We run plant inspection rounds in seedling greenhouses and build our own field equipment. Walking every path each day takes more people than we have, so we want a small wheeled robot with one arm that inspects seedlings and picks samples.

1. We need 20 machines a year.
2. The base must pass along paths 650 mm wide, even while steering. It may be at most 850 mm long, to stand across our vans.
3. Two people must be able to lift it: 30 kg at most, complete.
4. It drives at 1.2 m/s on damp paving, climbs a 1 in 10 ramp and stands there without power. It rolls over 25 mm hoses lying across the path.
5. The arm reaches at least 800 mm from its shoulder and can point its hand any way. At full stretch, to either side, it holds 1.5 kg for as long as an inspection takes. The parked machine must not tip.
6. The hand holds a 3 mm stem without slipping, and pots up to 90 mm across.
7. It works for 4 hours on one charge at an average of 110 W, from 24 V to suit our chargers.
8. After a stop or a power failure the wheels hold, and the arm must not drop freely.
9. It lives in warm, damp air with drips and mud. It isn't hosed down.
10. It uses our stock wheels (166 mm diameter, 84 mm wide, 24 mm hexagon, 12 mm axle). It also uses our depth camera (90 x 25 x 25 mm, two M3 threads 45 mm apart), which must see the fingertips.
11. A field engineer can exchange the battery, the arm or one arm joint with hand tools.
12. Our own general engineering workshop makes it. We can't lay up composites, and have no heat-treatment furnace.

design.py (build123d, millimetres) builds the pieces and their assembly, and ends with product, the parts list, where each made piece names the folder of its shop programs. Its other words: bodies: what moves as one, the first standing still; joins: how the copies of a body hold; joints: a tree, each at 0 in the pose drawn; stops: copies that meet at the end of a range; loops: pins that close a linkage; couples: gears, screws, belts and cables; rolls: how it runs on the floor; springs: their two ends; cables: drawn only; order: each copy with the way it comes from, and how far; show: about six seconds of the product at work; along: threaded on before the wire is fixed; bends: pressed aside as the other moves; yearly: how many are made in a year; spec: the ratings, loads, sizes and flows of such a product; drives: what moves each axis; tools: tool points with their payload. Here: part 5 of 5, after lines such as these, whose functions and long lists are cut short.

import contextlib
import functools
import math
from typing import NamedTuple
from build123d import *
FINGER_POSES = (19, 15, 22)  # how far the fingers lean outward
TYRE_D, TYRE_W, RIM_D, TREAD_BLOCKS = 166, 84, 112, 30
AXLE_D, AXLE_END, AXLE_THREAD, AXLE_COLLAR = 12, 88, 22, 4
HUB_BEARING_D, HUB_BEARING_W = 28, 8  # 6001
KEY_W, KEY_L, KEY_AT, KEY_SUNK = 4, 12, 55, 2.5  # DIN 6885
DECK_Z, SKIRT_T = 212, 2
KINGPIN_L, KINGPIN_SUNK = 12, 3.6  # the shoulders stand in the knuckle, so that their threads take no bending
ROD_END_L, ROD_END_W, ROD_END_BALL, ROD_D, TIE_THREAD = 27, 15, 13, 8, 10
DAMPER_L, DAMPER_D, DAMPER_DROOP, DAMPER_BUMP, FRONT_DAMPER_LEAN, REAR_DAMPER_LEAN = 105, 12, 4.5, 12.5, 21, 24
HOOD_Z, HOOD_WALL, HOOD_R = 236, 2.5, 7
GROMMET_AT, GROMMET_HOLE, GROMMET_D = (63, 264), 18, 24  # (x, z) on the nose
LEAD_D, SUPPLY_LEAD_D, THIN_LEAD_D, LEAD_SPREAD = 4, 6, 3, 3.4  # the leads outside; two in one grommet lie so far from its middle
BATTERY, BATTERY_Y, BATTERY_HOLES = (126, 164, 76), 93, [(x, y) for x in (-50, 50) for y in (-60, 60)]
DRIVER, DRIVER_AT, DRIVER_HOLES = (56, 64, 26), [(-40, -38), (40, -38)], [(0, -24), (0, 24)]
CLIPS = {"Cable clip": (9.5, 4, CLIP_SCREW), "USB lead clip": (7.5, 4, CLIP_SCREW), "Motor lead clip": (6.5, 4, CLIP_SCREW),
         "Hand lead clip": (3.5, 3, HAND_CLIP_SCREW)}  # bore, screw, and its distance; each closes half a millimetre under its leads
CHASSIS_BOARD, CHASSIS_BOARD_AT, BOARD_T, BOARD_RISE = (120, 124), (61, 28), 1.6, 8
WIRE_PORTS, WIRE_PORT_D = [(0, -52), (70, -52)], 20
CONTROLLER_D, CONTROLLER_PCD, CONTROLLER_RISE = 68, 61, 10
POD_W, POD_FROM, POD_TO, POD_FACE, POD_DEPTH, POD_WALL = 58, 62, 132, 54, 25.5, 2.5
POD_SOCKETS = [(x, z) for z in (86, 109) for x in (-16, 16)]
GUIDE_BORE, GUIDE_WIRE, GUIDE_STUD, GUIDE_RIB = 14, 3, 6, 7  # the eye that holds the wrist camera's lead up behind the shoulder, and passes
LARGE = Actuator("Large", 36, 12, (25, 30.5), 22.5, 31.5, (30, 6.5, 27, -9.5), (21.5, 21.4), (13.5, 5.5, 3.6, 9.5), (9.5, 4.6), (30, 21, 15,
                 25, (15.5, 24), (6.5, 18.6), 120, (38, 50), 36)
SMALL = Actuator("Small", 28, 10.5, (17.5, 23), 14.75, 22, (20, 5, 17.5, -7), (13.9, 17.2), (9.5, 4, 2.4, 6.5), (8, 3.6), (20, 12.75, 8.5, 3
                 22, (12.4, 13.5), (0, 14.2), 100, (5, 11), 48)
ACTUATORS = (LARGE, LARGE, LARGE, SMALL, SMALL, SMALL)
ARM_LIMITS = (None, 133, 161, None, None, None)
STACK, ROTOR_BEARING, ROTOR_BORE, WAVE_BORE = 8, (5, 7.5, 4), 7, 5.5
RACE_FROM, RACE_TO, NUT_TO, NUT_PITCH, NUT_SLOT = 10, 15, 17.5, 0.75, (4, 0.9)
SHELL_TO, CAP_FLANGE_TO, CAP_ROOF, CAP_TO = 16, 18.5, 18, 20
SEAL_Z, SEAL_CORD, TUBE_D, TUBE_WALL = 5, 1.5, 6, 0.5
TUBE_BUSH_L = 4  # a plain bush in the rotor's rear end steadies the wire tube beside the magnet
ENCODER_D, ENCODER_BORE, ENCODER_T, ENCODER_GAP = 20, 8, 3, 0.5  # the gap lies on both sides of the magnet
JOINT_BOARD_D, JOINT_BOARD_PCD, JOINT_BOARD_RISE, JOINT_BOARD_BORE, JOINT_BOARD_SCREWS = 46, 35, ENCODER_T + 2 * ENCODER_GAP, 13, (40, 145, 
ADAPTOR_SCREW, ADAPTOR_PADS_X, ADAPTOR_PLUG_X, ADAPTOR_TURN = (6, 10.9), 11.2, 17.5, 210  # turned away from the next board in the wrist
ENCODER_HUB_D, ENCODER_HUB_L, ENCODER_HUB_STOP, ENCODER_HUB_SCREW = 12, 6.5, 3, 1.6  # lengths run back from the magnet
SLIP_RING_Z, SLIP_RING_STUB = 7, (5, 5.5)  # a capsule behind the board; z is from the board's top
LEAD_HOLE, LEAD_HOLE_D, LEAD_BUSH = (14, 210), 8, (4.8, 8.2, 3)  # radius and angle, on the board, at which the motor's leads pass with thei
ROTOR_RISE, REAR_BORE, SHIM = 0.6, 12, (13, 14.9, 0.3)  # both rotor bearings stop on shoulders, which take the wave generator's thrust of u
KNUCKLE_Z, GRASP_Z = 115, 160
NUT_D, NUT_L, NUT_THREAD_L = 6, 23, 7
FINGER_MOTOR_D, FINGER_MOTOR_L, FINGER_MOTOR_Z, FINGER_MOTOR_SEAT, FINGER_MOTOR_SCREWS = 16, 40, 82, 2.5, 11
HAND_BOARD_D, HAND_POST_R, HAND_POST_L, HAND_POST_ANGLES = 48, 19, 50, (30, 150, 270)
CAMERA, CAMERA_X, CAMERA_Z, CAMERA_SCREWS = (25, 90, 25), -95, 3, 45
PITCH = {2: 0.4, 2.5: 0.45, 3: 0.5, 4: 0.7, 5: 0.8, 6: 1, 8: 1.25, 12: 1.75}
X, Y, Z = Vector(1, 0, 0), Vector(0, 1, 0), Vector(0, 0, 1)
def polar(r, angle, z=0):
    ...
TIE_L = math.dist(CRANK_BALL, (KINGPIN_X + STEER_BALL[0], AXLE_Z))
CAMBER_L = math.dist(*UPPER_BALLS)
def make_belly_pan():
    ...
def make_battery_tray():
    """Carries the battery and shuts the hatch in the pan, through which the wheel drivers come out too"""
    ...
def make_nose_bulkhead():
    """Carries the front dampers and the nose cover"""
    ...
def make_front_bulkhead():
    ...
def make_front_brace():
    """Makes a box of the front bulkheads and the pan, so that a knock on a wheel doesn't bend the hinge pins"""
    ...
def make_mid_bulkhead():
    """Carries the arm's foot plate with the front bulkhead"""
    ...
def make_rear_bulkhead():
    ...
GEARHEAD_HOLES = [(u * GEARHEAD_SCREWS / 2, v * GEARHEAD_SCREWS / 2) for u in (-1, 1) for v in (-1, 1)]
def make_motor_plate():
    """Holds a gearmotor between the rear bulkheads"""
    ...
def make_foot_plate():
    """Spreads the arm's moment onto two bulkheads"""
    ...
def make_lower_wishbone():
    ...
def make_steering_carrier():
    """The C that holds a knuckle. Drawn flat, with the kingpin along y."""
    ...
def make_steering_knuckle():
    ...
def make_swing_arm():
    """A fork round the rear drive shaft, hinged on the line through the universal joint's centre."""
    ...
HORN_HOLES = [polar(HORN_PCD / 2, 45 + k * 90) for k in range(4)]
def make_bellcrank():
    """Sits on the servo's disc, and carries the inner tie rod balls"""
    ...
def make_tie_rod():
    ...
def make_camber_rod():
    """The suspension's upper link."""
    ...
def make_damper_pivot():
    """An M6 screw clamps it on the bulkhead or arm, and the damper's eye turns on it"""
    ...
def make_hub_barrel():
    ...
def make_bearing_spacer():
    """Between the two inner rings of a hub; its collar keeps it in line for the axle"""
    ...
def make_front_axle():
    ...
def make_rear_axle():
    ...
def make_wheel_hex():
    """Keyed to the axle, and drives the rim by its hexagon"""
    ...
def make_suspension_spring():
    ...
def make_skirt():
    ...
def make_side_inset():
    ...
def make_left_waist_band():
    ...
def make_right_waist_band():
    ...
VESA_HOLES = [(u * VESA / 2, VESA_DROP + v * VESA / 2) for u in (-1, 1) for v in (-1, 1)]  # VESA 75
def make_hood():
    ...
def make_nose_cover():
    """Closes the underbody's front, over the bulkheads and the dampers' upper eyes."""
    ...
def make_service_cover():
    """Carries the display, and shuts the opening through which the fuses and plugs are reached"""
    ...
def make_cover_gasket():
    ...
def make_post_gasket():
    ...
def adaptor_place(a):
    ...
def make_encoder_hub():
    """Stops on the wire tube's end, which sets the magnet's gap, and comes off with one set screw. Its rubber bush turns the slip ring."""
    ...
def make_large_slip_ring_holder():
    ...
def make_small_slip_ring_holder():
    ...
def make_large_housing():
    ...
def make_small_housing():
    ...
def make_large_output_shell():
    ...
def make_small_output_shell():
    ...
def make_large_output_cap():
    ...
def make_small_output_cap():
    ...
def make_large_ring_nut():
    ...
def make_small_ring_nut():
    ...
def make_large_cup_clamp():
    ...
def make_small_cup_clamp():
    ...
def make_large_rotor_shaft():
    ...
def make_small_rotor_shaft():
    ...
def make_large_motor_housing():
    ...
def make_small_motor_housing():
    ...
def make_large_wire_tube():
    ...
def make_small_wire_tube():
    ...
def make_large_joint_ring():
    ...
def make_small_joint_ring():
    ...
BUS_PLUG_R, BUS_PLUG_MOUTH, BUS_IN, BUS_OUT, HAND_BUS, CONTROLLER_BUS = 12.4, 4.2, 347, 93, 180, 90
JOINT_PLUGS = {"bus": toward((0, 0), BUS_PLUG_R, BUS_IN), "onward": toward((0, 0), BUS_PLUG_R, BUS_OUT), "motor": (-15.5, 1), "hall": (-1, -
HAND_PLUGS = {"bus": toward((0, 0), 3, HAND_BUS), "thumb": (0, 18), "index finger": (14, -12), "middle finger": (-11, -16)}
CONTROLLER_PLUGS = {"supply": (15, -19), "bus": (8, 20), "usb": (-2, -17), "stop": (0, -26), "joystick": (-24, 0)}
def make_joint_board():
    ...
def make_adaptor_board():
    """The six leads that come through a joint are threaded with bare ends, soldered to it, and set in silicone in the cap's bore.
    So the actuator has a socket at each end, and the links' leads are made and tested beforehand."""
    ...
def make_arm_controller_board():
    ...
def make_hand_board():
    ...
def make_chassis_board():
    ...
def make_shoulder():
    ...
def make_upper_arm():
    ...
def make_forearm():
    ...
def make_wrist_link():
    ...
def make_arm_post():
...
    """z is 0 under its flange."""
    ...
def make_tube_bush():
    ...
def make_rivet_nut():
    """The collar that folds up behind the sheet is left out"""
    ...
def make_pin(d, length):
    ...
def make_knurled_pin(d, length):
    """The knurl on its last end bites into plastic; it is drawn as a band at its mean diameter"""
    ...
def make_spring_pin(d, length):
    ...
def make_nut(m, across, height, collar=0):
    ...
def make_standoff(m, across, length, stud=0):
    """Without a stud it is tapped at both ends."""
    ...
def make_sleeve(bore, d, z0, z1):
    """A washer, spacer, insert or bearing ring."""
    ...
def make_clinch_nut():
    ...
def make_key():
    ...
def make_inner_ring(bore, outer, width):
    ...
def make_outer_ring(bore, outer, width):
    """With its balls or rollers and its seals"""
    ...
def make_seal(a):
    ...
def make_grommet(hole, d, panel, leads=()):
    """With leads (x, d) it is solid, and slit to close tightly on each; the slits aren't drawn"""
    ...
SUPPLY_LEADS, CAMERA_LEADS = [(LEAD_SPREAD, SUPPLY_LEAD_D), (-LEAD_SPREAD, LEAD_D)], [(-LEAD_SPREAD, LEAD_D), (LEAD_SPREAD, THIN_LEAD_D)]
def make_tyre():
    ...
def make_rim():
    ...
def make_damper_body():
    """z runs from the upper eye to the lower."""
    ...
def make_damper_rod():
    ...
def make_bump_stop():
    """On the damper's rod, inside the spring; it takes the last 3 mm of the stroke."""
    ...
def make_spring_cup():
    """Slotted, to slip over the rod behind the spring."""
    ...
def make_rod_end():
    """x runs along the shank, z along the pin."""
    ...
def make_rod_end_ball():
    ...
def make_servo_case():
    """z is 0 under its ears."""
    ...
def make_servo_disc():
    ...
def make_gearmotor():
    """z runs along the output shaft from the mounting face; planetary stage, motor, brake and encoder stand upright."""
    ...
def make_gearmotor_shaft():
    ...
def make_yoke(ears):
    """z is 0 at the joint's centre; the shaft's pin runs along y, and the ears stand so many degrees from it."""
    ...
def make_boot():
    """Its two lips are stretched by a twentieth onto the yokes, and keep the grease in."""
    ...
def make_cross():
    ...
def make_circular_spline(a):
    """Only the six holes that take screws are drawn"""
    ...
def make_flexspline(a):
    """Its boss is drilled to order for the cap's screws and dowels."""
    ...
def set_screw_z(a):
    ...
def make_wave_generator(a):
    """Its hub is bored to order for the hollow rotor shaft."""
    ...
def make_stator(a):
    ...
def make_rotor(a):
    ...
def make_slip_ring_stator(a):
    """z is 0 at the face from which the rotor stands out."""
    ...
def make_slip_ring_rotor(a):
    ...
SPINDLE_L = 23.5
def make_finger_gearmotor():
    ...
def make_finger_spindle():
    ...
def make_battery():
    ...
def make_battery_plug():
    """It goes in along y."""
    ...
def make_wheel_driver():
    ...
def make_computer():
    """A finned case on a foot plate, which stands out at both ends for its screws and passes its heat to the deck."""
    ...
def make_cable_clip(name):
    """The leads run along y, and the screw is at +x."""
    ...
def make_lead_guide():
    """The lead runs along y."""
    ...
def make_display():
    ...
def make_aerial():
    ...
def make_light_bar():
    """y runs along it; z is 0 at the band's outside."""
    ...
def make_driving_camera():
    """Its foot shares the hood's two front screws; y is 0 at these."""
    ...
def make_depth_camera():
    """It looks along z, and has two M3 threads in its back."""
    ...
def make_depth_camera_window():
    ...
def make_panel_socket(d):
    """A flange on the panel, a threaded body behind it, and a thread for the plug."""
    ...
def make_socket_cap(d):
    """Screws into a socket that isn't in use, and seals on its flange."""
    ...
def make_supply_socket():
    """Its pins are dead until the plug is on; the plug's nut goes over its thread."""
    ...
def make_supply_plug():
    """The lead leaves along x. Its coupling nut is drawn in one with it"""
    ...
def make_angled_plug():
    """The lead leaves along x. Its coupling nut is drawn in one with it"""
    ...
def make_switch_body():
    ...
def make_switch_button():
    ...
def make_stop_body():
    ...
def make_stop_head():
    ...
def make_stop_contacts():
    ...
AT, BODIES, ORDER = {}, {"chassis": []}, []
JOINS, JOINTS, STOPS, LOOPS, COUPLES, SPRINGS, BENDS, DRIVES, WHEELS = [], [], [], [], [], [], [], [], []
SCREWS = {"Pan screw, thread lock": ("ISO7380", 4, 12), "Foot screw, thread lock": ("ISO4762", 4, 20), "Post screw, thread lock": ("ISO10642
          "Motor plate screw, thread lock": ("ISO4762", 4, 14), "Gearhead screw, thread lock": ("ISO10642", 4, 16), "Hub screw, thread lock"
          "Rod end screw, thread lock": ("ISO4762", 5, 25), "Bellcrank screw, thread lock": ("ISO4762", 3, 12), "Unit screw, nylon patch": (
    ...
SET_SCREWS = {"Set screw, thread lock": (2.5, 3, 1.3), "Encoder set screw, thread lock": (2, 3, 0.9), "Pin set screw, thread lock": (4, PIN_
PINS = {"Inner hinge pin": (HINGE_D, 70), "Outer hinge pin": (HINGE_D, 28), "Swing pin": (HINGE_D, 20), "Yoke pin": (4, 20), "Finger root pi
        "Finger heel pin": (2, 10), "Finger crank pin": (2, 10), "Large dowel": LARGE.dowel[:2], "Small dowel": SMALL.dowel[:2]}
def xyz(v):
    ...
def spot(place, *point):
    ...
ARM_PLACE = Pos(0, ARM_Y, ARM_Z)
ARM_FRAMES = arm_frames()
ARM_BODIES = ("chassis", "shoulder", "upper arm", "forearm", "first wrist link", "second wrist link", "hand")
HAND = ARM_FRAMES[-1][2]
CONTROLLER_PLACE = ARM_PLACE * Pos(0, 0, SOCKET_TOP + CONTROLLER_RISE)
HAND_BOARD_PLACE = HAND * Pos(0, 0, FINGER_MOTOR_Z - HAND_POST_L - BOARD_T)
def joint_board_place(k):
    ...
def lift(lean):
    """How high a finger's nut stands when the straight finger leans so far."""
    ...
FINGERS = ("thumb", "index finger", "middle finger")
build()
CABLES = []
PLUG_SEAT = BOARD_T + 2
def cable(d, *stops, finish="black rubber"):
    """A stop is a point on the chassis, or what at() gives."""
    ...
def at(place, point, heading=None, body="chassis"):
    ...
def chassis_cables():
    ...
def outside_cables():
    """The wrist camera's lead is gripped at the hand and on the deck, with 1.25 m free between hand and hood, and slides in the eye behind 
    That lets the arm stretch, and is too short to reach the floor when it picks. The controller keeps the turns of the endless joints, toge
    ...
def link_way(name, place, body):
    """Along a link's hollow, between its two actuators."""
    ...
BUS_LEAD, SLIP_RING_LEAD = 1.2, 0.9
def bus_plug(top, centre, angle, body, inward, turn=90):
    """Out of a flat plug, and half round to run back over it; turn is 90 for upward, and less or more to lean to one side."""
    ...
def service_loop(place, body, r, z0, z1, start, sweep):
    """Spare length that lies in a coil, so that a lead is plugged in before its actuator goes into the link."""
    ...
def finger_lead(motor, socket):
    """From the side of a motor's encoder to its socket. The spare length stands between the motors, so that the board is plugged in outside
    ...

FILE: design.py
def arm_cables():
    """Each link has a lead with a plug at both ends and a service loop. What passes through a joint belongs to its actuator, and ends on the adaptor board.

    The leads are six single PTFE wires: bundled to 3.7 mm through the wire tubes, and side by side elsewhere. They are drawn at the thickness of one wire"""
    for k, ((x, z), name, (u, v)) in enumerate(zip(POD_SOCKETS, ("joystick", "supply", "usb", "stop"), ((-4, -4), (4, -4), (-4, 4), (4, 4)))):
        port, plug, level = POD_SOCKETS[0][1], Vector(CONTROLLER_PLUGS[name]), 58 - 4 * k
        spare = service_loop(ARM_PLACE, "chassis", 30, level, level - 6, *((225, -360) if name == "joystick" else (315, 315 if name == "supply" else 270)))
        cable(2 if name == "supply" else 1.6, at(ARM_PLACE, (0.7 * x, 10 - POD_FACE, z)), at(ARM_PLACE, (u * 1.4, -40.5, port + v * 1.5)), at(ARM_PLACE, (u, -30, port + v), Y),
              at(ARM_PLACE, (u, -21 + v / 2, 72)), *spare, at(CONTROLLER_PLACE, plug + Z * (PLUG_SEAT + 3), -Z), at(CONTROLLER_PLACE, plug + Z * PLUG_SEAT, -Z))
    source = bus_plug(CONTROLLER_PLACE * Pos(0, 0, BOARD_T), CONTROLLER_PLUGS["bus"], CONTROLLER_BUS, "chassis", False)[:2]
    for k, (a, shape) in enumerate(zip(ACTUATORS, ("shoulder", "upper arm", "forearm", "wrist", "wrist", None))):
        top, (fixed, moving, link_at), (parent, child) = joint_board_place(k) * Pos(0, 0, BOARD_T), ARM_FRAMES[k], ARM_BODIES[k:k + 2]
        on_board = lambda x, y, z, heading=None: at(top, (x, y, z), heading, parent)
        if k == 0:
            spare = service_loop(top, parent, 20, 50, 16, BUS_IN + 110, -450)
        elif ARM_LIMITS[k]:  # the spare length lies further back in the link
            spare = [on_board(-13, -23, 9), on_board(-3, -13.5, 9)]
        elif k == 3:
            spare = service_loop(top, parent, 12.5, 38, 14, BUS_IN + 65, -405)
        else:
            spare = service_loop(top, parent, 13.5, 12, 16, BUS_IN - 115, -225 - 360)
        spare += [on_board(8, -9.5, 6.8)] if ARM_LIMITS[k] else [on_board(11, -2, 13), on_board(10.5, -7, 7)]
        cable(BUS_LEAD, *source, *spare, *bus_plug(top, JOINT_PLUGS["bus"], BUS_IN, parent, True, 150), finish="grey rubber")
        port = polar(*LEAD_HOLE)
        for d, name, finish in ((1.2, "motor", "red rubber"), (0.8, "hall", "grey rubber")):
            plug = Vector(JOINT_PLUGS[name])
            run = (port - plug).normalized()
            hole = port - run * 0.9
            cable(d, at(top, plug + Z * 2, Z, parent), at(top, plug + Z * 7, Z, parent), at(top, (plug + hole) / 2 + Z * 10.6, run, parent), at(top, hole + Z * 6, -Z, parent),
                  at(top, hole + Z * (a.board - BOARD_T - a.floor + 0.5), -Z, parent), at(top, hole * ((a.motor[1] + 0.75) / hole.length) + Z * (a.board - BOARD_T - a.floor - 1.8), body=parent), finish=finish)
        onward = bus_plug(top, JOINT_PLUGS["onward"], BUS_OUT, parent, False, 60)
        adaptor = moving * adaptor_place(a) * Pos(0, 0, BOARD_T)
        reach = (a.adaptor[0] + ADAPTOR_PADS_X) / 2
        to_pads = [at(moving, (0, 0, CAP_TO), Z, child), at(adaptor, (ADAPTOR_PADS_X - reach, 0, 4), X, child), at(adaptor, (ADAPTOR_PADS_X, 0, 0.5), X - Z, child)]
        if ARM_LIMITS[k]:
            cable(BUS_LEAD, *onward, on_board(-1.5, 5, 9.5), on_board(0, 0, 5, -Z), at(moving, (0, 0, a.magnet - ENCODER_HUB_STOP), Z, child), *to_pads, finish="red rubber")
        else:
            lid, d = SLIP_RING_Z + a.slip_ring[1], BUS_LEAD if a is LARGE else SLIP_RING_LEAD
            cable(d, *onward, on_board(-7, 9.5, 14), on_board(*polar(a.slip_ring[0] / 2 + 3, 190, lid - 1.5)), on_board(-4, -2, lid + 4.5), on_board(0, 0, lid, -Z), finish="red rubber")
            cable(d, at(top, (0, 0, SLIP_RING_Z - SLIP_RING_STUB[1]), -Z, child), *to_pads, finish="red rubber")
        source = bus_plug(adaptor, (ADAPTOR_PLUG_X, 0), 0, child, False, 90 if shape else 30) + link_way(shape, link_at, child)
    top = HAND_BOARD_PLACE * Pos(0, 0, BOARD_T)
    on_board = lambda point, heading=None: at(top, point, heading, "hand")
    rim, mouth = HAND_BOARD_D / 2 + 2, Vector(HAND_PLUGS["bus"]) + polar(BUS_PLUG_MOUTH, HAND_BUS, 1)
    cable(BUS_LEAD, *source, *service_loop(HAND, "hand", 13, CAP_TO + 8.5, CAP_TO + 5.5, HAND_BUS + 140, 540), at(HAND, polar(rim - 3, HAND_BUS - 15, CAP_TO + 5), body="hand"),
          on_board(polar(rim, HAND_BUS - 10, -1), Z), on_board(polar(rim - 4, HAND_BUS - 5, 4)), on_board(mouth, -polar(1, HAND_BUS)), finish="grey rubber")
    for name, root in zip(FINGERS, FINGER_ROOTS):
        finger_lead(root * MOTOR_PLACE, HAND_PLUGS[name])


chassis_cables()
outside_cables()
arm_cables()


# ---------------------------------------------------------------- pieces

ALUMINIUM, SHEET, STAINLESS, CASTING = "aluminium 6061-T6", "aluminium 5052-H32", "stainless steel 303", "aluminium A356"

BLACK, WHITE, PALE, RED, CARBON = "black paint", "#eef2f6 paint", "#c9d2dc paint", "#5e2320 paint", "#17191d paint"
BLACK_ANODISED, RED_ANODISED, GREY = "#141517 anodised aluminium", "#8a2a22 anodised aluminium", "#aeb4bd plastic"
MADE = {"Belly pan": (SHEET, BLACK), "Battery tray": (SHEET, BLACK),
        "Front bulkhead": (ALUMINIUM, BLACK_ANODISED), "Mid bulkhead": (ALUMINIUM, BLACK_ANODISED), "Rear bulkhead": (ALUMINIUM, BLACK_ANODISED),
        "Front brace": (ALUMINIUM, BLACK_ANODISED), "Motor plate": (ALUMINIUM, BLACK_ANODISED), "Foot plate": (ALUMINIUM, "aluminium"),
        "Nose bulkhead": (ALUMINIUM, BLACK_ANODISED), "Nose cover": ("ABS", "black plastic"), "Lower wishbone": ("aluminium 7075-T6", BLACK_ANODISED), "Camber rod": (STAINLESS, "blackened steel"),
        "Steering carrier": (ALUMINIUM, BLACK_ANODISED), "Steering knuckle": (ALUMINIUM, BLACK_ANODISED), "Swing arm": (ALUMINIUM, BLACK_ANODISED), "Bellcrank": (ALUMINIUM, BLACK_ANODISED),
        "Tie rod": (STAINLESS, "blackened steel"), "Hub barrel": (ALUMINIUM, BLACK_ANODISED), "Bearing spacer": (ALUMINIUM, "aluminium"), "Front axle": (STAINLESS, "stainless steel"),
        "Rear axle": (STAINLESS, "stainless steel"), "Wheel hex": (ALUMINIUM, RED_ANODISED), "Suspension spring": ("spring steel", BLACK),
        "Damper pivot": (STAINLESS, "stainless steel"), "Service cover": (SHEET, WHITE), "Cover gasket": ("foam", "black rubber"), "Post gasket": ("foam", "black rubber"),
        "Encoder hub": (ALUMINIUM, "aluminium"), "Fingertip pad": ("rubber NBR", "black rubber"),
        "Skirt": (SHEET, WHITE), "Side inset": ("ABS", "#3b4150 plastic"), "Left waist band": (SHEET, PALE), "Right waist band": (SHEET, PALE), "Hood": ("ASA", "#eef2f6 plastic"),
        "Arm post": (ALUMINIUM, BLACK_ANODISED), "Arm socket": (ALUMINIUM, BLACK_ANODISED), "Arm base": (ALUMINIUM, CARBON), "Connector pod": ("ASA", "black plastic"),
        "Shoulder": (CASTING, CARBON), "Upper arm": (CASTING, CARBON), "Forearm": (CASTING, CARBON), "Wrist link": (CASTING, CARBON),
        "Palm": ("resin", CARBON), "Finger base": ("resin", GREY), "Finger nut": ("phosphor bronze", "bronze"),
        "Finger crank": ("stainless steel 304", "stainless steel"), "Finger link": (ALUMINIUM, "aluminium"), "Finger phalanx": ("resin", GREY),
        "Fingertip": ("resin", GREY), "Finger pad": ("rubber NBR", "black rubber"), "Fingertip spring": ("stainless steel 304", "stainless steel"),
        "Camera bracket": ("PETG", "white plastic"), **{name: ("FR4", "green") for name in ("Joint board", "Adaptor board", "Arm controller board", "Hand board", "Chassis board")}}
for a in (LARGE, SMALL):
    MADE |= {f"{a.name} {name}": (ALUMINIUM, "aluminium") for name in ("housing", "output shell", "output cap", "ring nut", "motor housing")}
    MADE |= {f"{a.name} {name}": (STAINLESS, "stainless steel") for name in ("cup clamp", "rotor shaft", "wire tube")}
    MADE |= {f"{a.name} joint ring": ("PETG", "#7c838f plastic"), f"{a.name} slip ring holder": ("PETG", "black plastic")}


def thread(male, d, start, end, pitch=None):
    return {"male": male, "d": d, "pitch": pitch or PITCH[d], "from": xyz(start), "to": xyz(end)}


def sockets(d, spots, z0, z1):
    return [thread(False, d, (x, y, z0), (x, y, z1)) for x, y, *_ in spots]


def bought(name, material, finish, grams, threads=(), **more):
    return {"bought": name, "material": material, "finish": finish, "grams": grams, **({"threads": list(threads)} if threads else {}), **more}


def standoff(m, across, length, stud, grams):
    threads = [thread(bool(stud), m, (0, 0, 0), (0, 0, -stud or 2 * m)), thread(False, m, (0, 0, length), (0, 0, length - 2 * m))]
    kind = f"male-female hexagon standoff M{m} x {length} + {stud}" if stud else f"female-female hexagon standoff M{m} x {length}"
    return bought(f"{kind}, {across} across flats, aluminium", "aluminium", "aluminium", grams, threads)


def shoulder_screw(length, grams):
    return bought(f"shoulder screw 6 x {length}, M5, ISO 7379, 12.9", "alloy steel 12.9", "blackened steel", grams, [thread(True, 5, (0, 0, -2.4), (0, 0, -9.5))])


def panel_nut(d, pitch, height, grams):
    return bought(f"panel nut M{d} x {pitch}", "brass, nickel plated", "nickel", grams, [thread(False, d, (0, 0, 0), (0, 0, height), pitch)])


def panel_socket(name, d, grams):
    return bought(name, "brass, nickel plated", "nickel", grams, [thread(True, d, (0, 0, 0), (0, 0, -10), 1), thread(False, d - 4, (0, 0, 4), (0, 0, -3), 1)])


def socket_cap(d, grams):
    return bought(f"screw cap M{d} x 1 with seal, for a panel socket", "PA6", "black plastic", grams, [thread(True, d, (0, 0, -2.5), (0, 0, 4), 1)])


PIECES = {name: {"folder": name.lower().replace(" ", "_"), "material": material, "finish": finish} for name, (material, finish) in MADE.items()}
PIECES |= {name: {"bought": f"{standard} M{m}x{length}", "finish": "blackened steel"} for name, (standard, m, length) in SCREWS.items()}
PIECES |= {name: {"bought": f"ISO4026 M{m}x{length}"} for name, (m, length, _) in SET_SCREWS.items()}
PIECES |= {name: {"bought": "ISO2338 {}x{}".format(*PINS[name]), "material": "stainless steel A1", "finish": "stainless steel"} for name in ("Inner hinge pin", "Outer hinge pin", "Swing pin")}
PIECES |= {name: bought("hardened dowel pin {} m6 x {}, steel, ISO 8734".format(*PINS[name]), "hardened steel", "steel", grams)
           for name, grams in (("Finger crank pin", 0.25), ("Large dowel", 0.55), ("Small dowel", 0.2))}
PIECES |= {name: bought("hardened hinge pin {} x {}, one end knurled".format(*PINS[name]), "hardened steel", "steel", grams)
           for name, grams in (("Finger root pin", 1.8), ("Finger knuckle pin", 1.2), ("Finger heel pin", 0.25))}
PIECES["Yoke pin"] = bought("slotted spring pin ISO 8752 4 x 20, heavy duty, 11.24 kN", "spring steel", "blackened steel", 1.2)
for name in ("Front axle", "Rear axle"):
    PIECES[name]["threads"] = [thread(True, AXLE_D, (0, 0, AXLE_END - AXLE_THREAD), (0, 0, AXLE_END))]
for name, length in (("Tie rod", TIE_L), ("Camber rod", CAMBER_L)):
    PIECES[name]["threads"] = [thread(True, 5, (0, 0, s * (length / 2 - ROD_END_L + 2)), (0, 0, s * (length / 2 - ROD_END_L + TIE_THREAD))) for s in (-1, 1)]
PIECES["Finger nut"]["threads"] = [thread(False, 3, (0, 0, -NUT_L), (0, 0, NUT_THREAD_L - NUT_L))]

WHEEL = f"one-fifth-scale wheel {TYRE_D} x {TYRE_W}, tyre with foam insert glued to a nylon rim, 24 mm hex"
DAMPER = f"oil-filled shock absorber, {DAMPER_L} between eyes, {DAMPER_DROOP + DAMPER_BUMP:g} stroke, with bushed eyes and bump stop"
ROD_END = "high-angle ball link M5, female, 15 wide"
SERVO = "brushless steering servo 24 V, 5 N m, 10 N m peak, with encoder and 26 mm disc"
GEARMOTOR = "right-angle brushless planetary gear motor 24 V 100 W, 20:1, 3 N m, 8 N m peak, with encoder and 0.3 N m spring brake"
UNIVERSAL = "universal joint DIN 808, 22 x 48, 12 bore, 25 N m"
FINGER_MOTOR = "planetary gear motor 16 mm, 24 V 4 W, 1500 rpm, 0.08 N m, with encoder and M3 lead screw"
STOP = "emergency stop switch, 40 mm mushroom, 22 mm panel hole, twist release, 2 NC"
SWITCH = "sealed latching push switch 16 mm, 24 V 20 A"
DEPTH_CAMERA = "stereo depth camera 90 x 25 x 25, USB, 5 V 2 W"
GROMMET = f"slit sealing grommet for an {GROMMET_HOLE} mm hole, 2.5 mm panel, for"
PIECES |= {
    "Pivot screw, thread lock": shoulder_screw(KINGPIN_L, 6.3), "Damper washer": {"bought": "ISO7089 M6"},
    "Pivot bush": bought("flanged plain bush 6 x 8 x 8, flange 12, plastic", "filled pa6 with solid lubricant", "dark grey plastic", 0.35),
    "Universal joint boot": bought("rubber boot for a 22 mm universal joint DIN 808, packed with grease", "rubber NBR", "black rubber", 4),
    "Rivet nut": bought("blind rivet nut M4, flat head, sheet 0.5-3, steel", "zinc steel", "zinc steel", 1.4, [thread(False, 4, (0, 0, -5.5), (0, 0, -10))]),
    "Bearing shim": bought("shim ring {} x {} x {} for bearing 6700, from a set in steps of 0.05".format(*SHIM), "stainless steel", "stainless steel", 0.1),
    "Tube bush": bought(f"plain bush {TUBE_D} x {ROTOR_BORE} x {TUBE_BUSH_L}, plastic", "filled pa6 with solid lubricant", "dark grey plastic", 0.06),
    "Wheel nut": {"bought": "ISO7040 M12"}, "Wheel washer": {"bought": "ISO7089 M12"}, "Collar nut": {"bought": "ISO10511 M3"}, "Clinch nut": {"bought": "CLINCH M4"},
    "Clinch standoff": {"bought": f"STANDOFF M3x{BOARD_RISE}"}, "Threaded insert": {"bought": "INSERT M3x4"},
    "Axle key": bought(f"parallel key DIN6885 A {KEY_W} x {KEY_W} x {KEY_L}, steel C45", "steel C45", "steel", 1.4),
    "Servo standoff": standoff(4, 7, 40, 0, 4.1), "Hood standoff": standoff(4, 7, 25, 6, 2.8), "Controller standoff": standoff(3, 5.5, CONTROLLER_RISE, 6, 0.7),
    "Hand standoff": standoff(3, 5.5, HAND_POST_L, 6, 3.5), "Board spacer": bought(f"spacer 2.2 x 4 x {JOINT_BOARD_RISE:g}", "aluminium", "aluminium", 0.1),
    "Panel nut M12": panel_nut(12, 1, 3, 1.4), "Panel nut M16": panel_nut(16, 1, 3, 2.6),
    "Hub bearing inner ring": {"bought": "BEARING 6001"}, "Hub bearing outer ring": {"bought": "BEARING 6001"},
    "Rotor bearing inner ring": bought("thin ball bearing 6700, 10 x 15 x 4", "bearing steel", "steel", 0.7),
    "Rotor bearing outer ring": bought("thin ball bearing 6700, 10 x 15 x 4", "bearing steel", "steel", 1.2),
    "Tyre": bought(WHEEL, "rubber", "#25272b rubber", 400), "Rim": bought(WHEEL, "PA6", "#4a1c1c plastic", 150),
    "Damper body": bought(DAMPER, "aluminium", RED, 22), "Damper rod": bought(DAMPER, "steel", RED, 16), "Damper bump stop": bought(DAMPER, "rubber PU", "black rubber", 1),
    "Spring cup": bought(f"slotted spring cup for a {DAMPER_D} mm shock absorber", "aluminium", RED, 3),
    "Rod end": bought(ROD_END, "PA6", "black plastic", 3, [thread(False, 5, (ROD_END_L, 0, 0), (ROD_END_L - 12, 0, 0))]), "Rod end ball": bought(ROD_END, "steel", "steel", 7),
    "Steering servo": bought(SERVO, "aluminium", BLACK, 230), "Steering servo disc": bought(SERVO, "aluminium", "aluminium", 12, sockets(3, HORN_HOLES, 0, -5)),
    "Wheel gearmotor": bought(GEARMOTOR, "aluminium", BLACK, 950, sockets(4, GEARHEAD_HOLES, 0, -10)), "Wheel gearmotor shaft": bought(GEARMOTOR, "steel", "steel", 35),
    "Inner yoke": bought(UNIVERSAL, "steel", "blackened steel", 40), "Outer yoke": bought(UNIVERSAL, "steel", "blackened steel", 40), "Universal joint cross": bought(UNIVERSAL, "steel", "steel", 10),
    "Battery": bought("lithium-ion battery pack 24 V 25 Ah, with switched BMS, thermistor and 40 A fuse; charge input with 4 A fuse and blocking diode", "ABS", "#22406e plastic", 3400,
                      sockets(4, BATTERY_HOLES, 0, 8)),
    "Battery plug": bought("keyed battery plug, 2 pins of 70 A and 4 of 5 A", "PA6", "black plastic", 18),
    "Wheel driver": bought("brushless servo driver 24 V 15 A, CAN, with encoder input and brake output", "aluminium", BLACK, 130, sockets(4, DRIVER_HOLES, 0, 8)),
    "Computer": bought("fanless vision computer 24 V 15 W, 9 to 36 V input, with Wi-Fi, Ethernet and USB", "aluminium", BLACK, 520),
    **{name: bought(f"nylon P-clip {bore} mm, 10 wide, M{m}", "PA6", "black plastic" if m == 4 else "white plastic", round(0.09 * bore, 2)) for name, (bore, m, _) in CLIPS.items()},
    "Lead guide, thread lock": bought(f"screw eye M4 x {GUIDE_STUD}, {GUIDE_BORE} bore, polished", "stainless steel", "stainless steel", 4.7, [thread(True, 4, (0, 0, 0), (0, 0, -GUIDE_STUD))]),
    "Display": bought("sealed touch screen 8 inch, USB-C, 5 V 4 W, VESA 75", "ABS", "black plastic", 330, sockets(4, VESA_HOLES, 0, 7)),
    "Aerial": bought("stub aerial 2.4 GHz on an SMA bulkhead jack", "TPE", "black plastic", 7, [thread(True, 6.35, (0, 0, 0), (0, 0, -9), 0.706)]),
    "Aerial nut": bought("SMA nut 1/4-36", "brass", "brass", 0.5, [thread(False, 6.35, (0, 0, 0), (0, 0, 2), 0.706)]),
    "Light bar": bought("LED light bar 24 V 2 W, smoked lens", "PC", "#14171c plastic", 14), "Driving camera": bought("sealed USB camera 5 V 1 W, with foot", "aluminium", BLACK, 45),
    "Depth camera": bought(DEPTH_CAMERA, "aluminium", "#d5d9de paint", 68, sockets(3, [(0, s * CAMERA_SCREWS / 2) for s in (-1, 1)], 0, 4)),
    "Depth camera window": bought(DEPTH_CAMERA, "glass", "#1a1d24 plastic", 4),
    "Hood grommet": bought(f"{GROMMET} one {LEAD_D} mm lead", "rubber EPDM", "black rubber", 2.5),
    "Supply grommet": bought(f"{GROMMET} leads of {SUPPLY_LEAD_D} and {LEAD_D} mm", "rubber EPDM", "black rubber", 2.3),
    "Camera grommet": bought(f"{GROMMET} leads of {LEAD_D} and {THIN_LEAD_D} mm", "rubber EPDM", "black rubber", 2.4),
    "Deck grommet": bought(f"rubber grommet for a {WIRE_PORT_D} mm hole, 14 bore, 2 mm panel", "rubber EPDM", "black rubber", 2.2),
    "Stop button body": bought(STOP, "PA6", "yellow plastic", 14, [thread(True, 22, (0, 0, -13), (0, 0, -0.5), 1.5)]), "Stop button head": bought(STOP, "PA6", "red plastic", 14),
    "Stop button nut": bought(STOP, "PA6", "grey plastic", 4, [thread(False, 22, (0, 0, 0), (0, 0, 6), 1.5)]), "Stop button contacts": bought(STOP, "PA6", "grey plastic", 28, [thread(False, 22, (0, 0, -9), (0, 0, -13), 1.5)]),
    "Main switch body": bought(SWITCH, "stainless steel", "stainless steel", 18, [thread(True, 16, (0, 0, 0), (0, 0, -32), 1)]), "Main switch head": bought(SWITCH, "stainless steel", "stainless steel", 3),
    "Charge socket": panel_socket("sealed panel socket M12, 4 pins, 4 A a pin, M16 body", 16, 14), "Charge socket cap": socket_cap(12, 2),
    "Pod socket": panel_socket("sealed panel socket M8, A-coded, 4 pins, 4 A a pin, M12 body", 12, 7),
    "Stop socket": panel_socket("sealed panel socket M8, A-coded, 3 pins, 4 A a pin, M12 body", 12, 7),
    "Joystick socket": panel_socket("sealed panel socket M8, B-coded, 5 pins, 3 A a pin, M12 body", 12, 7), "Joystick socket cap": socket_cap(8, 1),
    "Supply socket": bought("sealed panel connector M12, T-coded, 4 male pins, 12 A a pin, M16 body", "brass, nickel plated", "nickel", 15,
                            [thread(True, 16, (0, 0, 0), (0, 0, -10), 1), thread(True, 12, (0, 0, 3), (0, 0, 11), 1)]),
    "Supply plug": bought("angled moulded plug M12, T-coded, 4 female contacts, 12 A a pin", "TPU", "black plastic", 16, [thread(False, 12, (0, 0, 4), (0, 0, 11), 1)]),
    "Black plug": bought("angled moulded plug M8, A-coded, 3 pins, 4 A a pin", "TPU", "black plastic", 7, [thread(True, 8, (0, 0, -2.5), (0, 0, 4), 1)]),
    "Yellow plug": bought("angled moulded plug M8, A-coded, 4 pins, 4 A a pin", "TPU", "#d8cf6a plastic", 7, [thread(True, 8, (0, 0, -2.5), (0, 0, 4), 1)]),
    "Lead bush": bought("slit silicone bush {} x {} x {}".format(*LEAD_BUSH), "silicone", "black rubber", 0.12),
    "Encoder magnet ring": bought(f"absolute encoder magnet ring {ENCODER_D} x {ENCODER_BORE} x {ENCODER_T}, NdFeB N42SH, magnetised across", "neodymium, nickel plated", "nickel", 5.9),
    "Finger gearmotor": bought(FINGER_MOTOR, "steel", "steel", 36, sockets(2, [(0, s * FINGER_MOTOR_SCREWS / 2) for s in (-1, 1)], 0, -4)),
    "Finger spindle": bought(FINGER_MOTOR, "steel", "steel", 1.6, [thread(True, 3, (0, 0, 2), (0, 0, SPINDLE_L))])}
for a, reducer, motor, amps, grams in ((LARGE, "high-torque series, size 17, 120 to 1, 31 N m, 70 N m peak", "60 x 8, 24 V, 0.45 N m", 5, (62, 32, 45, 112, 55, 11, 21, 16, 4)),
                                       (SMALL, "size 11, 100 to 1, 5 N m", "40 x 8, 24 V, 0.1 N m", 2, (24, 12, 19, 61, 22, 8, 15, 5, 3.5))):
    bore, outer = (f"{2 * r:g}" for r in a.bearing)
    names = [f"strain wave reducer, cup type, {reducer}, bored and drilled to order"] * 3 + [f"frameless torque motor {motor}, with Hall sensors and thermistor"] * 2 + [f"crossed roller bearing {bore} x {outer} x 5"] * 2
    parts = ("circular spline", "flexspline", "wave generator", "motor stator", "motor rotor", "output bearing inner ring", "output bearing outer ring")
    PIECES |= {f"{a.name} {part}": bought(name, "steel", "copper" if "stator" in part else "steel", g) for part, name, g in zip(parts, names, grams)}
    capsule = "capsule slip ring {} x {}, 6 ways, {} A a way, with 150 mm leads".format(*a.slip_ring, amps)
    PIECES |= {f"{a.name} slip ring {part}": bought(capsule, "PBT", "black plastic", g) for part, g in zip(("stator", "rotor"), grams[len(parts):])}
    PIECES[f"{a.name} wave generator"]["threads"] = [thread(False, 2.5, (a.hub[0], 0, set_screw_z(a)), (WAVE_BORE, 0, set_screw_z(a)))]
    PIECES[f"{a.name} seal"] = {"bought": f"ORING {bore}x{SEAL_CORD}"}
    PIECES[f"{a.name} joint ring"]["flexible"] = True
    for part, male in (("housing", True), ("ring nut", False)):
        PIECES[f"{a.name} {part}"]["threads"] = [thread(male, 2 * a.bearing[0], (0, 0, RACE_TO + 0.1), (0, 0, NUT_TO), NUT_PITCH)]


OVER_THE_BED, AT_THE_SEEDLING, HELD_UP = (28, -37, -10, -76, 25, -3), (28, -59, -25, -79, 32, -3), (116, -5, 10, -55, 50, 107)
READY_LEANS, GRIP_LEANS = (35, 35, 35), (-8, -11, -11)


def arm_at(*angles):
    return {f"J{k}": angle for k, angle in enumerate(angles, 1)}


def fingers_at(leans):
    return {joint: value for name, drawn, lean in zip(FINGERS, FINGER_POSES, leans) for joint, value in ((f"{name} nut", round(lift(lean) - lift(drawn), 2)), (f"{name} tip", 0))}


def placed(piece, name):
    return [at * piece for at in AT[name]]


if __name__ == "__main__":
    assembly = Compound(children=[
        *placed(make_belly_pan(), "Belly pan"),  # Belly pan
        *placed(make_clinch_nut(), "Clinch nut"),  # Clinch nut
        *placed(make_front_bulkhead(), "Front bulkhead"),  # Front bulkhead
        *placed(make_nose_bulkhead(), "Nose bulkhead"),  # Nose bulkhead
        *placed(make_nose_cover(), "Nose cover"),  # Nose cover
        *placed(make_front_brace(), "Front brace"),  # Front brace
        *placed(make_screw(*SCREWS["Brace screw, thread lock"]), "Brace screw, thread lock"),  # Brace screw, thread lock
        *placed(make_mid_bulkhead(), "Mid bulkhead"),  # Mid bulkhead
        *placed(make_rear_bulkhead(), "Rear bulkhead"),  # Rear bulkhead
        *placed(make_screw(*SCREWS["Pan screw, thread lock"]), "Pan screw, thread lock"),  # Pan screw, thread lock
        *placed(make_gearmotor(), "Wheel gearmotor"),  # Wheel gearmotor
        *placed(make_gearmotor_shaft(), "Wheel gearmotor shaft"),  # Wheel gearmotor shaft
        *placed(make_motor_plate(), "Motor plate"),  # Motor plate
        *placed(make_screw(*SCREWS["Gearhead screw, thread lock"]), "Gearhead screw, thread lock"),  # Gearhead screw, thread lock
        *placed(make_yoke(90), "Inner yoke"),  # Inner yoke
        *placed(make_cross(), "Universal joint cross"),  # Universal joint cross
        *placed(make_yoke(0), "Outer yoke"),  # Outer yoke
        *placed(make_spring_pin(*PINS["Yoke pin"]), "Yoke pin"),  # Yoke pin
        *placed(make_boot(), "Universal joint boot"),  # Universal joint boot
        *placed(make_screw(*SCREWS["Motor plate screw, thread lock"]), "Motor plate screw, thread lock"),  # Motor plate screw, thread lock
        *placed(make_swing_arm(), "Swing arm"),  # Swing arm
        *placed(make_pivot_bush(), "Pivot bush"),  # Pivot bush
        *placed(make_pin(*PINS["Swing pin"]), "Swing pin"),  # Swing pin
        *placed(make_set_screw(*SET_SCREWS["Pin set screw, thread lock"]), "Pin set screw, thread lock"),  # Pin set screw, thread lock
        *placed(make_shoulder_screw(KINGPIN_L), "Pivot screw, thread lock"),  # Pivot screw, thread lock
        *placed(make_hub_barrel(), "Hub barrel"),  # Hub barrel
        *placed(make_inner_ring(AXLE_D / 2, HUB_BEARING_D / 2, HUB_BEARING_W), "Hub bearing inner ring"),  # Hub bearing inner ring
        *placed(make_outer_ring(AXLE_D / 2, HUB_BEARING_D / 2, HUB_BEARING_W), "Hub bearing outer ring"),  # Hub bearing outer ring
        *placed(make_bearing_spacer(), "Bearing spacer"),  # Bearing spacer
        *placed(make_rear_axle(), "Rear axle"),  # Rear axle
        *placed(make_key(), "Axle key"),  # Axle key
        *placed(make_wheel_hex(), "Wheel hex"),  # Wheel hex
        *placed(make_screw(*SCREWS["Hub screw, thread lock"]), "Hub screw, thread lock"),  # Hub screw, thread lock
        *placed(make_damper_body(), "Damper body"),  # Damper body
        *placed(make_damper_rod(), "Damper rod"),  # Damper rod
        *placed(make_bump_stop(), "Damper bump stop"),  # Damper bump stop
        *placed(make_suspension_spring(), "Suspension spring"),  # Suspension spring
        *placed(make_spring_cup(), "Spring cup"),  # Spring cup
        *placed(make_damper_pivot(), "Damper pivot"),  # Damper pivot
        *placed(make_sleeve(6.4, 12, 0, 1.6), "Damper washer"),  # Damper washer
        *placed(make_screw(*SCREWS["Damper screw, thread lock"]), "Damper screw, thread lock"),  # Damper screw, thread lock
        *placed(make_lower_wishbone(), "Lower wishbone"),  # Lower wishbone
        *placed(make_pin(*PINS["Inner hinge pin"]), "Inner hinge pin"),  # Inner hinge pin
        *placed(make_camber_rod(), "Camber rod"),  # Camber rod
        *placed(make_steering_carrier(), "Steering carrier"),  # Steering carrier
        *placed(make_steering_knuckle(), "Steering knuckle"),  # Steering knuckle
        *placed(make_front_axle(), "Front axle"),  # Front axle
        *placed(make_pin(*PINS["Outer hinge pin"]), "Outer hinge pin"),  # Outer hinge pin
        *placed(make_standoff(4, 7, 40), "Servo standoff"),  # Servo standoff
        *placed(make_screw(*SCREWS["Belly screw, nylon patch"]), "Belly screw, nylon patch"),  # Belly screw, nylon patch
        *placed(make_servo_case(), "Steering servo"),  # Steering servo
        *placed(make_servo_disc(), "Steering servo disc"),  # Steering servo disc
        *placed(make_screw(*SCREWS["Unit screw, nylon patch"]), "Unit screw, nylon patch"),  # Unit screw, nylon patch
        *placed(make_bellcrank(), "Bellcrank"),  # Bellcrank
        *placed(make_tie_rod(), "Tie rod"),  # Tie rod
        *placed(make_rod_end(), "Rod end"),  # Rod end
        *placed(make_rod_end_ball(), "Rod end ball"),  # Rod end ball
        *placed(make_screw(*SCREWS["Rod end screw, thread lock"]), "Rod end screw, thread lock"),  # Rod end screw, thread lock
        *placed(make_screw(*SCREWS["Bellcrank screw, thread lock"]), "Bellcrank screw, thread lock"),  # Bellcrank screw, thread lock
        *placed(make_wheel_driver(), "Wheel driver"),  # Wheel driver
        *placed(make_skirt(), "Skirt"),  # Skirt
        *placed(make_sleeve(3, 4.2, 0, BOARD_RISE), "Clinch standoff"),  # Clinch standoff
        *placed(make_side_inset(), "Side inset"),  # Side inset
        *placed(make_grommet(WIRE_PORT_D, WIRE_PORT_D + 6, SKIRT_T), "Deck grommet"),  # Deck grommet
        *placed(make_computer(), "Computer"),  # Computer
        *placed(make_cable_clip("Cable clip"), "Cable clip"),  # Cable clip
        *placed(make_cable_clip("USB lead clip"), "USB lead clip"),  # USB lead clip
        *placed(make_cable_clip("Motor lead clip"), "Motor lead clip"),  # Motor lead clip
        *placed(make_chassis_board(), "Chassis board"),  # Chassis board
        *placed(make_screw(*SCREWS["Board screw, nylon patch"]), "Board screw, nylon patch"),  # Board screw, nylon patch
        *placed(make_stop_body(), "Stop button body"),  # Stop button body
        *placed(make_stop_head(), "Stop button head"),  # Stop button head
        *placed(make_switch_body(), "Main switch body"),  # Main switch body
        *placed(make_switch_button(), "Main switch head"),  # Main switch head
        *placed(make_panel_socket(16), "Charge socket"),  # Charge socket
        *placed(make_socket_cap(16), "Charge socket cap"),  # Charge socket cap
        *placed(make_sleeve(22, 29, 0, 6), "Stop button nut"),  # Stop button nut
        *placed(make_stop_contacts(), "Stop button contacts"),  # Stop button contacts
        *placed(make_nut(16, 19, 3), "Panel nut M16"),  # Panel nut M16
        *placed(make_foot_plate(), "Foot plate"),  # Foot plate
        *placed(make_arm_post(), "Arm post"),  # Arm post
        *placed(make_screw(*SCREWS["Post screw, thread lock"]), "Post screw, thread lock"),  # Post screw, thread lock
        *placed(make_screw(*SCREWS["Foot screw, thread lock"]), "Foot screw, thread lock"),  # Foot screw, thread lock
        *placed(make_standoff(4, 7, 25, 6), "Hood standoff"),  # Hood standoff
        *placed(make_left_waist_band(), "Left waist band"),  # Left waist band
        *placed(make_light_bar(), "Light bar"),  # Light bar
        *placed(make_right_waist_band(), "Right waist band"),  # Right waist band
        *placed(make_hood(), "Hood"),  # Hood
        *placed(make_grommet(GROMMET_HOLE, GROMMET_D, HOOD_WALL, [(0, LEAD_D)]), "Hood grommet"),  # Hood grommet
        *placed(make_grommet(GROMMET_HOLE, GROMMET_D, HOOD_WALL, SUPPLY_LEADS), "Supply grommet"),  # Supply grommet
        *placed(make_grommet(GROMMET_HOLE, GROMMET_D, HOOD_WALL, CAMERA_LEADS), "Camera grommet"),  # Camera grommet
        *placed(make_rivet_nut(), "Rivet nut"),  # Rivet nut
        *placed(make_cover_gasket(), "Cover gasket"),  # Cover gasket
        *placed(make_post_gasket(), "Post gasket"),  # Post gasket
        *placed(make_service_cover(), "Service cover"),  # Service cover
        *placed(make_screw(*SCREWS["Cover screw, nylon patch"]), "Cover screw, nylon patch"),  # Cover screw, nylon patch
        *placed(make_aerial(), "Aerial"),  # Aerial
        *placed(make_nut(6.35, 8, 2), "Aerial nut"),  # Aerial nut
        *placed(make_display(), "Display"),  # Display
        *placed(make_screw(*SCREWS["Display screw, nylon patch"]), "Display screw, nylon patch"),  # Display screw, nylon patch
        *placed(make_arm_socket(), "Arm socket"),  # Arm socket
        *placed(make_standoff(3, 5.5, CONTROLLER_RISE, 6), "Controller standoff"),  # Controller standoff
        *placed(make_arm_controller_board(), "Arm controller board"),  # Arm controller board
        *placed(make_arm_base(), "Arm base"),  # Arm base
        *placed(make_screw(*SCREWS["Seat screw, nylon patch"]), "Seat screw, nylon patch"),  # Seat screw, nylon patch
        *placed(make_connector_pod(), "Connector pod"),  # Connector pod
        *placed(make_panel_socket(12), "Pod socket"),  # Pod socket
        *placed(make_panel_socket(12), "Stop socket"),  # Stop socket
        *placed(make_panel_socket(12), "Joystick socket"),  # Joystick socket
        *placed(make_socket_cap(12), "Joystick socket cap"),  # Joystick socket cap
        *placed(make_supply_socket(), "Supply socket"),  # Supply socket
        *placed(make_nut(12, 14, 3), "Panel nut M12"),  # Panel nut M12
        *placed(make_screw(*SCREWS["Pod screw, nylon patch"]), "Pod screw, nylon patch"),  # Pod screw, nylon patch
        *placed(make_screw(*SCREWS["Arm lock screw, nylon patch"]), "Arm lock screw, nylon patch"),  # Arm lock screw, nylon patch
        *placed(make_driving_camera(), "Driving camera"),  # Driving camera
        *placed(make_screw(*SCREWS["Hood screw, nylon patch"]), "Hood screw, nylon patch"),  # Hood screw, nylon patch
        *placed(make_battery_tray(), "Battery tray"),  # Battery tray
        *placed(make_battery(), "Battery"),  # Battery
        *placed(make_battery_plug(), "Battery plug"),  # Battery plug
        *placed(make_tyre(), "Tyre"),  # Tyre
        *placed(make_rim(), "Rim"),  # Rim
        *placed(make_sleeve(13, 24, 0, 2.5), "Wheel washer"),  # Wheel washer
        *placed(make_nut(12, 18, 10.8, 14.4), "Wheel nut"),  # Wheel nut
        *placed(make_supply_plug(), "Supply plug"),  # Supply plug
        *placed(make_angled_plug(), "Black plug"),  # Black plug
        *placed(make_angled_plug(), "Yellow plug"),  # Yellow plug
        *placed(make_large_housing(), "Large housing"),  # Large housing
        *placed(make_seal(LARGE), "Large seal"),  # Large seal
        *placed(make_large_output_shell(), "Large output shell"),  # Large output shell
        *placed(make_inner_ring(*LARGE.bearing, RACE_TO - RACE_FROM), "Large output bearing inner ring"),  # Large output bearing inner ring
        *placed(make_outer_ring(*LARGE.bearing, RACE_TO - RACE_FROM), "Large output bearing outer ring"),  # Large output bearing outer ring
        *placed(make_large_ring_nut(), "Large ring nut"),  # Large ring nut
        *placed(make_large_output_cap(), "Large output cap"),  # Large output cap
        *placed(make_pin(*PINS["Large dowel"]), "Large dowel"),  # Large dowel
        *placed(make_pin(*PINS["Small dowel"]), "Small dowel"),  # Small dowel
        *placed(make_flexspline(LARGE), "Large flexspline"),  # Large flexspline
        *placed(make_large_cup_clamp(), "Large cup clamp"),  # Large cup clamp
        *placed(make_screw(*SCREWS["Large cup screw, thread lock"]), "Large cup screw, thread lock"),  # Large cup screw, thread lock
        *placed(make_large_wire_tube(), "Large wire tube"),  # Large wire tube
        *placed(make_screw(*SCREWS["Large cap screw, thread lock"]), "Large cap screw, thread lock"),  # Large cap screw, thread lock
        *placed(make_circular_spline(LARGE), "Large circular spline"),  # Large circular spline
        *placed(make_screw(*SCREWS["Large spline screw, thread lock"]), "Large spline screw, thread lock"),  # Large spline screw, thread lock
        *placed(make_large_rotor_shaft(), "Large rotor shaft"),  # Large rotor shaft
        *placed(make_rotor(LARGE), "Large motor rotor"),  # Large motor rotor
        *placed(make_wave_generator(LARGE), "Large wave generator"),  # Large wave generator
        *placed(make_set_screw(*SET_SCREWS["Set screw, thread lock"]), "Set screw, thread lock"),  # Set screw, thread lock
        *placed(make_inner_ring(*ROTOR_BEARING), "Rotor bearing inner ring"),  # Rotor bearing inner ring
        *placed(make_outer_ring(*ROTOR_BEARING), "Rotor bearing outer ring"),  # Rotor bearing outer ring
        *placed(make_large_motor_housing(), "Large motor housing"),  # Large motor housing
        *placed(make_sleeve(*SHIM[:2], 0, SHIM[2]), "Bearing shim"),  # Bearing shim
        *placed(make_tube_bush(), "Tube bush"),  # Tube bush
        *placed(make_sleeve(*LEAD_BUSH[:2], 0, LEAD_BUSH[2]), "Lead bush"),  # Lead bush
        *placed(make_stator(LARGE), "Large motor stator"),  # Large motor stator
        *placed(make_screw(*SCREWS["Actuator screw, thread lock"]), "Actuator screw, thread lock"),  # Actuator screw, thread lock
        *placed(make_encoder_hub(), "Encoder hub"),  # Encoder hub
        *placed(make_sleeve(ENCODER_BORE, ENCODER_D, 0, ENCODER_T), "Encoder magnet ring"),  # Encoder magnet ring
        *placed(make_set_screw(*SET_SCREWS["Encoder set screw, thread lock"]), "Encoder set screw, thread lock"),  # Encoder set screw, thread lock
        *placed(make_sleeve(2.2, 4, 0, JOINT_BOARD_RISE), "Board spacer"),  # Board spacer
        *placed(make_joint_board(), "Joint board"),  # Joint board
        *placed(make_screw(*SCREWS["Joint board screw, thread lock"]), "Joint board screw, thread lock"),  # Joint board screw, thread lock
        *placed(make_adaptor_board(), "Adaptor board"),  # Adaptor board
        *placed(make_screw(*SCREWS["Adaptor screw, thread lock"]), "Adaptor screw, thread lock"),  # Adaptor screw, thread lock
        *placed(make_large_slip_ring_holder(), "Large slip ring holder"),  # Large slip ring holder
        *placed(make_screw(*SCREWS["Holder screw, nylon patch"]), "Holder screw, nylon patch"),  # Holder screw, nylon patch
        *placed(make_slip_ring_stator(LARGE), "Large slip ring stator"),  # Large slip ring stator
        *placed(make_slip_ring_rotor(LARGE), "Large slip ring rotor"),  # Large slip ring rotor
        *placed(make_shoulder(), "Shoulder"),  # Shoulder
        *placed(make_large_joint_ring(), "Large joint ring"),  # Large joint ring
        *placed(make_upper_arm(), "Upper arm"),  # Upper arm
        *placed(make_forearm(), "Forearm"),  # Forearm

        *placed(make_small_housing(), "Small housing"),  # Small housing
        *placed(make_seal(SMALL), "Small seal"),  # Small seal
        *placed(make_small_output_shell(), "Small output shell"),  # Small output shell
        *placed(make_inner_ring(*SMALL.bearing, RACE_TO - RACE_FROM), "Small output bearing inner ring"),  # Small output bearing inner ring
        *placed(make_outer_ring(*SMALL.bearing, RACE_TO - RACE_FROM), "Small output bearing outer ring"),  # Small output bearing outer ring
        *placed(make_small_ring_nut(), "Small ring nut"),  # Small ring nut
        *placed(make_small_output_cap(), "Small output cap"),  # Small output cap
        *placed(make_flexspline(SMALL), "Small flexspline"),  # Small flexspline
        *placed(make_small_cup_clamp(), "Small cup clamp"),  # Small cup clamp
        *placed(make_screw(*SCREWS["Small cup screw, thread lock"]), "Small cup screw, thread lock"),  # Small cup screw, thread lock
        *placed(make_small_wire_tube(), "Small wire tube"),  # Small wire tube
        *placed(make_circular_spline(SMALL), "Small circular spline"),  # Small circular spline
        *placed(make_screw(*SCREWS["Small spline screw, thread lock"]), "Small spline screw, thread lock"),  # Small spline screw, thread lock
        *placed(make_small_rotor_shaft(), "Small rotor shaft"),  # Small rotor shaft
        *placed(make_rotor(SMALL), "Small motor rotor"),  # Small motor rotor
        *placed(make_wave_generator(SMALL), "Small wave generator"),  # Small wave generator
        *placed(make_small_motor_housing(), "Small motor housing"),  # Small motor housing
        *placed(make_stator(SMALL), "Small motor stator"),  # Small motor stator
        *placed(make_small_slip_ring_holder(), "Small slip ring holder"),  # Small slip ring holder
        *placed(make_slip_ring_stator(SMALL), "Small slip ring stator"),  # Small slip ring stator
        *placed(make_slip_ring_rotor(SMALL), "Small slip ring rotor"),  # Small slip ring rotor
        *placed(make_wrist_link(), "Wrist link"),  # Wrist link
        *placed(make_small_joint_ring(), "Small joint ring"),  # Small joint ring
        *placed(make_palm(), "Palm"),  # Palm
        *placed(make_camera_bracket(), "Camera bracket"),  # Camera bracket
        *placed(make_screw(*SCREWS["Collar screw"]), "Collar screw"),  # Collar screw
        *placed(make_nut(3, 5.5, 2.4, 4), "Collar nut"),  # Collar nut
        *placed(make_depth_camera(), "Depth camera"),  # Depth camera
        *placed(make_depth_camera_window(), "Depth camera window"),  # Depth camera window
        *placed(make_screw(*SCREWS["Camera screw, nylon patch"]), "Camera screw, nylon patch"),  # Camera screw, nylon patch
        *placed(make_sleeve(3, 4, -4, 0), "Threaded insert"),  # Threaded insert
        *placed(make_finger_base(), "Finger base"),  # Finger base
        *placed(make_finger_gearmotor(), "Finger gearmotor"),  # Finger gearmotor
        *placed(make_finger_spindle(), "Finger spindle"),  # Finger spindle
        *placed(make_screw(*SCREWS["Finger motor screw, thread lock"]), "Finger motor screw, thread lock"),  # Finger motor screw, thread lock
        *placed(make_standoff(3, 5.5, HAND_POST_L, 6), "Hand standoff"),  # Hand standoff
        *placed(make_hand_board(), "Hand board"),  # Hand board
        *placed(make_finger_nut(), "Finger nut"),  # Finger nut
        *placed(make_pin(*PINS["Finger crank pin"]), "Finger crank pin"),  # Finger crank pin
        *placed(make_finger_phalanx(), "Finger phalanx"),  # Finger phalanx
        *placed(make_fingertip_spring(), "Fingertip spring"),  # Fingertip spring
        *placed(make_finger_link(), "Finger link"),  # Finger link
        *placed(make_finger_crank(), "Finger crank"),  # Finger crank
        *placed(make_fingertip(), "Fingertip"),  # Fingertip
        *placed(make_knurled_pin(*PINS["Finger knuckle pin"]), "Finger knuckle pin"),  # Finger knuckle pin
        *placed(make_knurled_pin(*PINS["Finger heel pin"]), "Finger heel pin"),  # Finger heel pin
        *placed(make_finger_pad(), "Finger pad"),  # Finger pad
        *placed(make_fingertip_pad(), "Fingertip pad"),  # Fingertip pad
        *placed(make_knurled_pin(*PINS["Finger root pin"]), "Finger root pin"),  # Finger root pin
        *placed(make_screw(*SCREWS["Finger base screw, nylon patch"]), "Finger base screw, nylon patch"),  # Finger base screw, nylon patch
        *placed(make_lead_guide(), "Lead guide, thread lock"),  # Lead guide, thread lock
        *placed(make_cable_clip("Hand lead clip"), "Hand lead clip"),  # Hand lead clip
    ])

product = {
    "name": "Greenhouse seedling rover with a six-axis arm",
    "yearly": 20,
    "pieces": PIECES,
    "bodies": BODIES,
    "joins": JOINS,
    "joints": JOINTS,
    "stops": STOPS,
    "loops": LOOPS,
    "couples": COUPLES,
    "springs": SPRINGS,
    "bends": BENDS,
    "drives": DRIVES,
    # Rails
    #   24 V battery, 37 A peak, 40 A fuse in the pack: two 6 mm2 leads to the chassis board. The main switch works the pack's BMS; the capped charge socket has a 4 A fuse of its own.
    #   24 V wheels and steering, 24 A peak: behind two 30 A relays in series; 15 A fuse and 2 x 1.5 mm2 to each wheel driver, 3 A fuse to the servo.
    #   24 V arm, 11.8 A peak for seconds: behind a 16 A relay and a 10 A fuse; 2 x 1 mm2 and a 12 A plug to the arm's controller.
    #   24 V arm bus, with RS-485: board to board on two 6.5 A pins and two wires a pole, one wire a contact. Beyond J1 it is 9.3 A peak, on two 5 A ways a pole of the large slip ring;
    #     beyond J4 it is 3.3 A peak, on two 2 A ways a pole of the small ones. Each joint passes it from its joint board to the socket of its adaptor board.
    #   24 V controls, 3 A fuse, 1.3 A drawn: the computer, both light bars and the relays' coils.
    #   5 V USB, 1.5 A: from the computer, for the depth camera, the driving camera and the display.
    #   3.3 V, 0.1 A: a converter on each board, for its controller, encoders and Hall sensors.
    # Stop
    #   The button's first contact feeds all the relays' coils. The wheels' relays open at once, and their spring brakes close; a capacitor holds the arm's relay for one second,
    #   in which the second contact has the arm's controller halt it. Then each joint board shorts its motor's windings.
    #   Twisting the button out starts nothing until the stop is reset on the screen. Both rails are then precharged, and each contact is checked for a weld.
    # Loads
    #   Rear gear motors, 4.2 A rated and 11 A peak, with brakes and encoders: a 15 A driver each, by one 7 mm lead; CAN to the chassis board.
    #   Steering servo, 2 A peak: supply and pulse from the chassis board, by one 4 mm lead.
    #   J1 to J3, 2.5 A peak, and J4 to J6, 0.9 A peak, with Hall sensors and thermistors: the joint's own board, by two leads and a 3 A plug; the output encoder is on the board.
    #   Finger motors, 0.48 A peak, with encoders: the hand board, by one six-core lead each.
    #   The arm's controller and the chassis board talk to the computer by USB; the arm's is the yellow lead.
    "cables": CABLES,
    "rolls": {"along": [0, -1, 0], "wheels": WHEELS},
    "tools": [{"on": "Palm-1", "at": xyz(spot(HAND, 0, 0, GRASP_Z)), "payload_kg": 1.5}],
    "order": ORDER,
    "show": [{"move": {"roll": 250, "steering": 14}, "seconds": 0.7},
             {"move": {"roll": 500, "steering": -14, **arm_at(*OVER_THE_BED), **fingers_at(READY_LEANS)}, "seconds": 1.6},
             {"move": {"steering": 0, **arm_at(*AT_THE_SEEDLING)}, "seconds": 0.7},
             {"move": fingers_at(GRIP_LEANS), "seconds": 0.7},
             {"move": arm_at(*OVER_THE_BED), "seconds": 0.7},
             {"move": arm_at(*HELD_UP), "seconds": 2.5},
             {"light": True, "seconds": 0.4}],
    "spec": {"grams": 24700, "volts": 24, "watts": 110, "run_hours": 4},
}
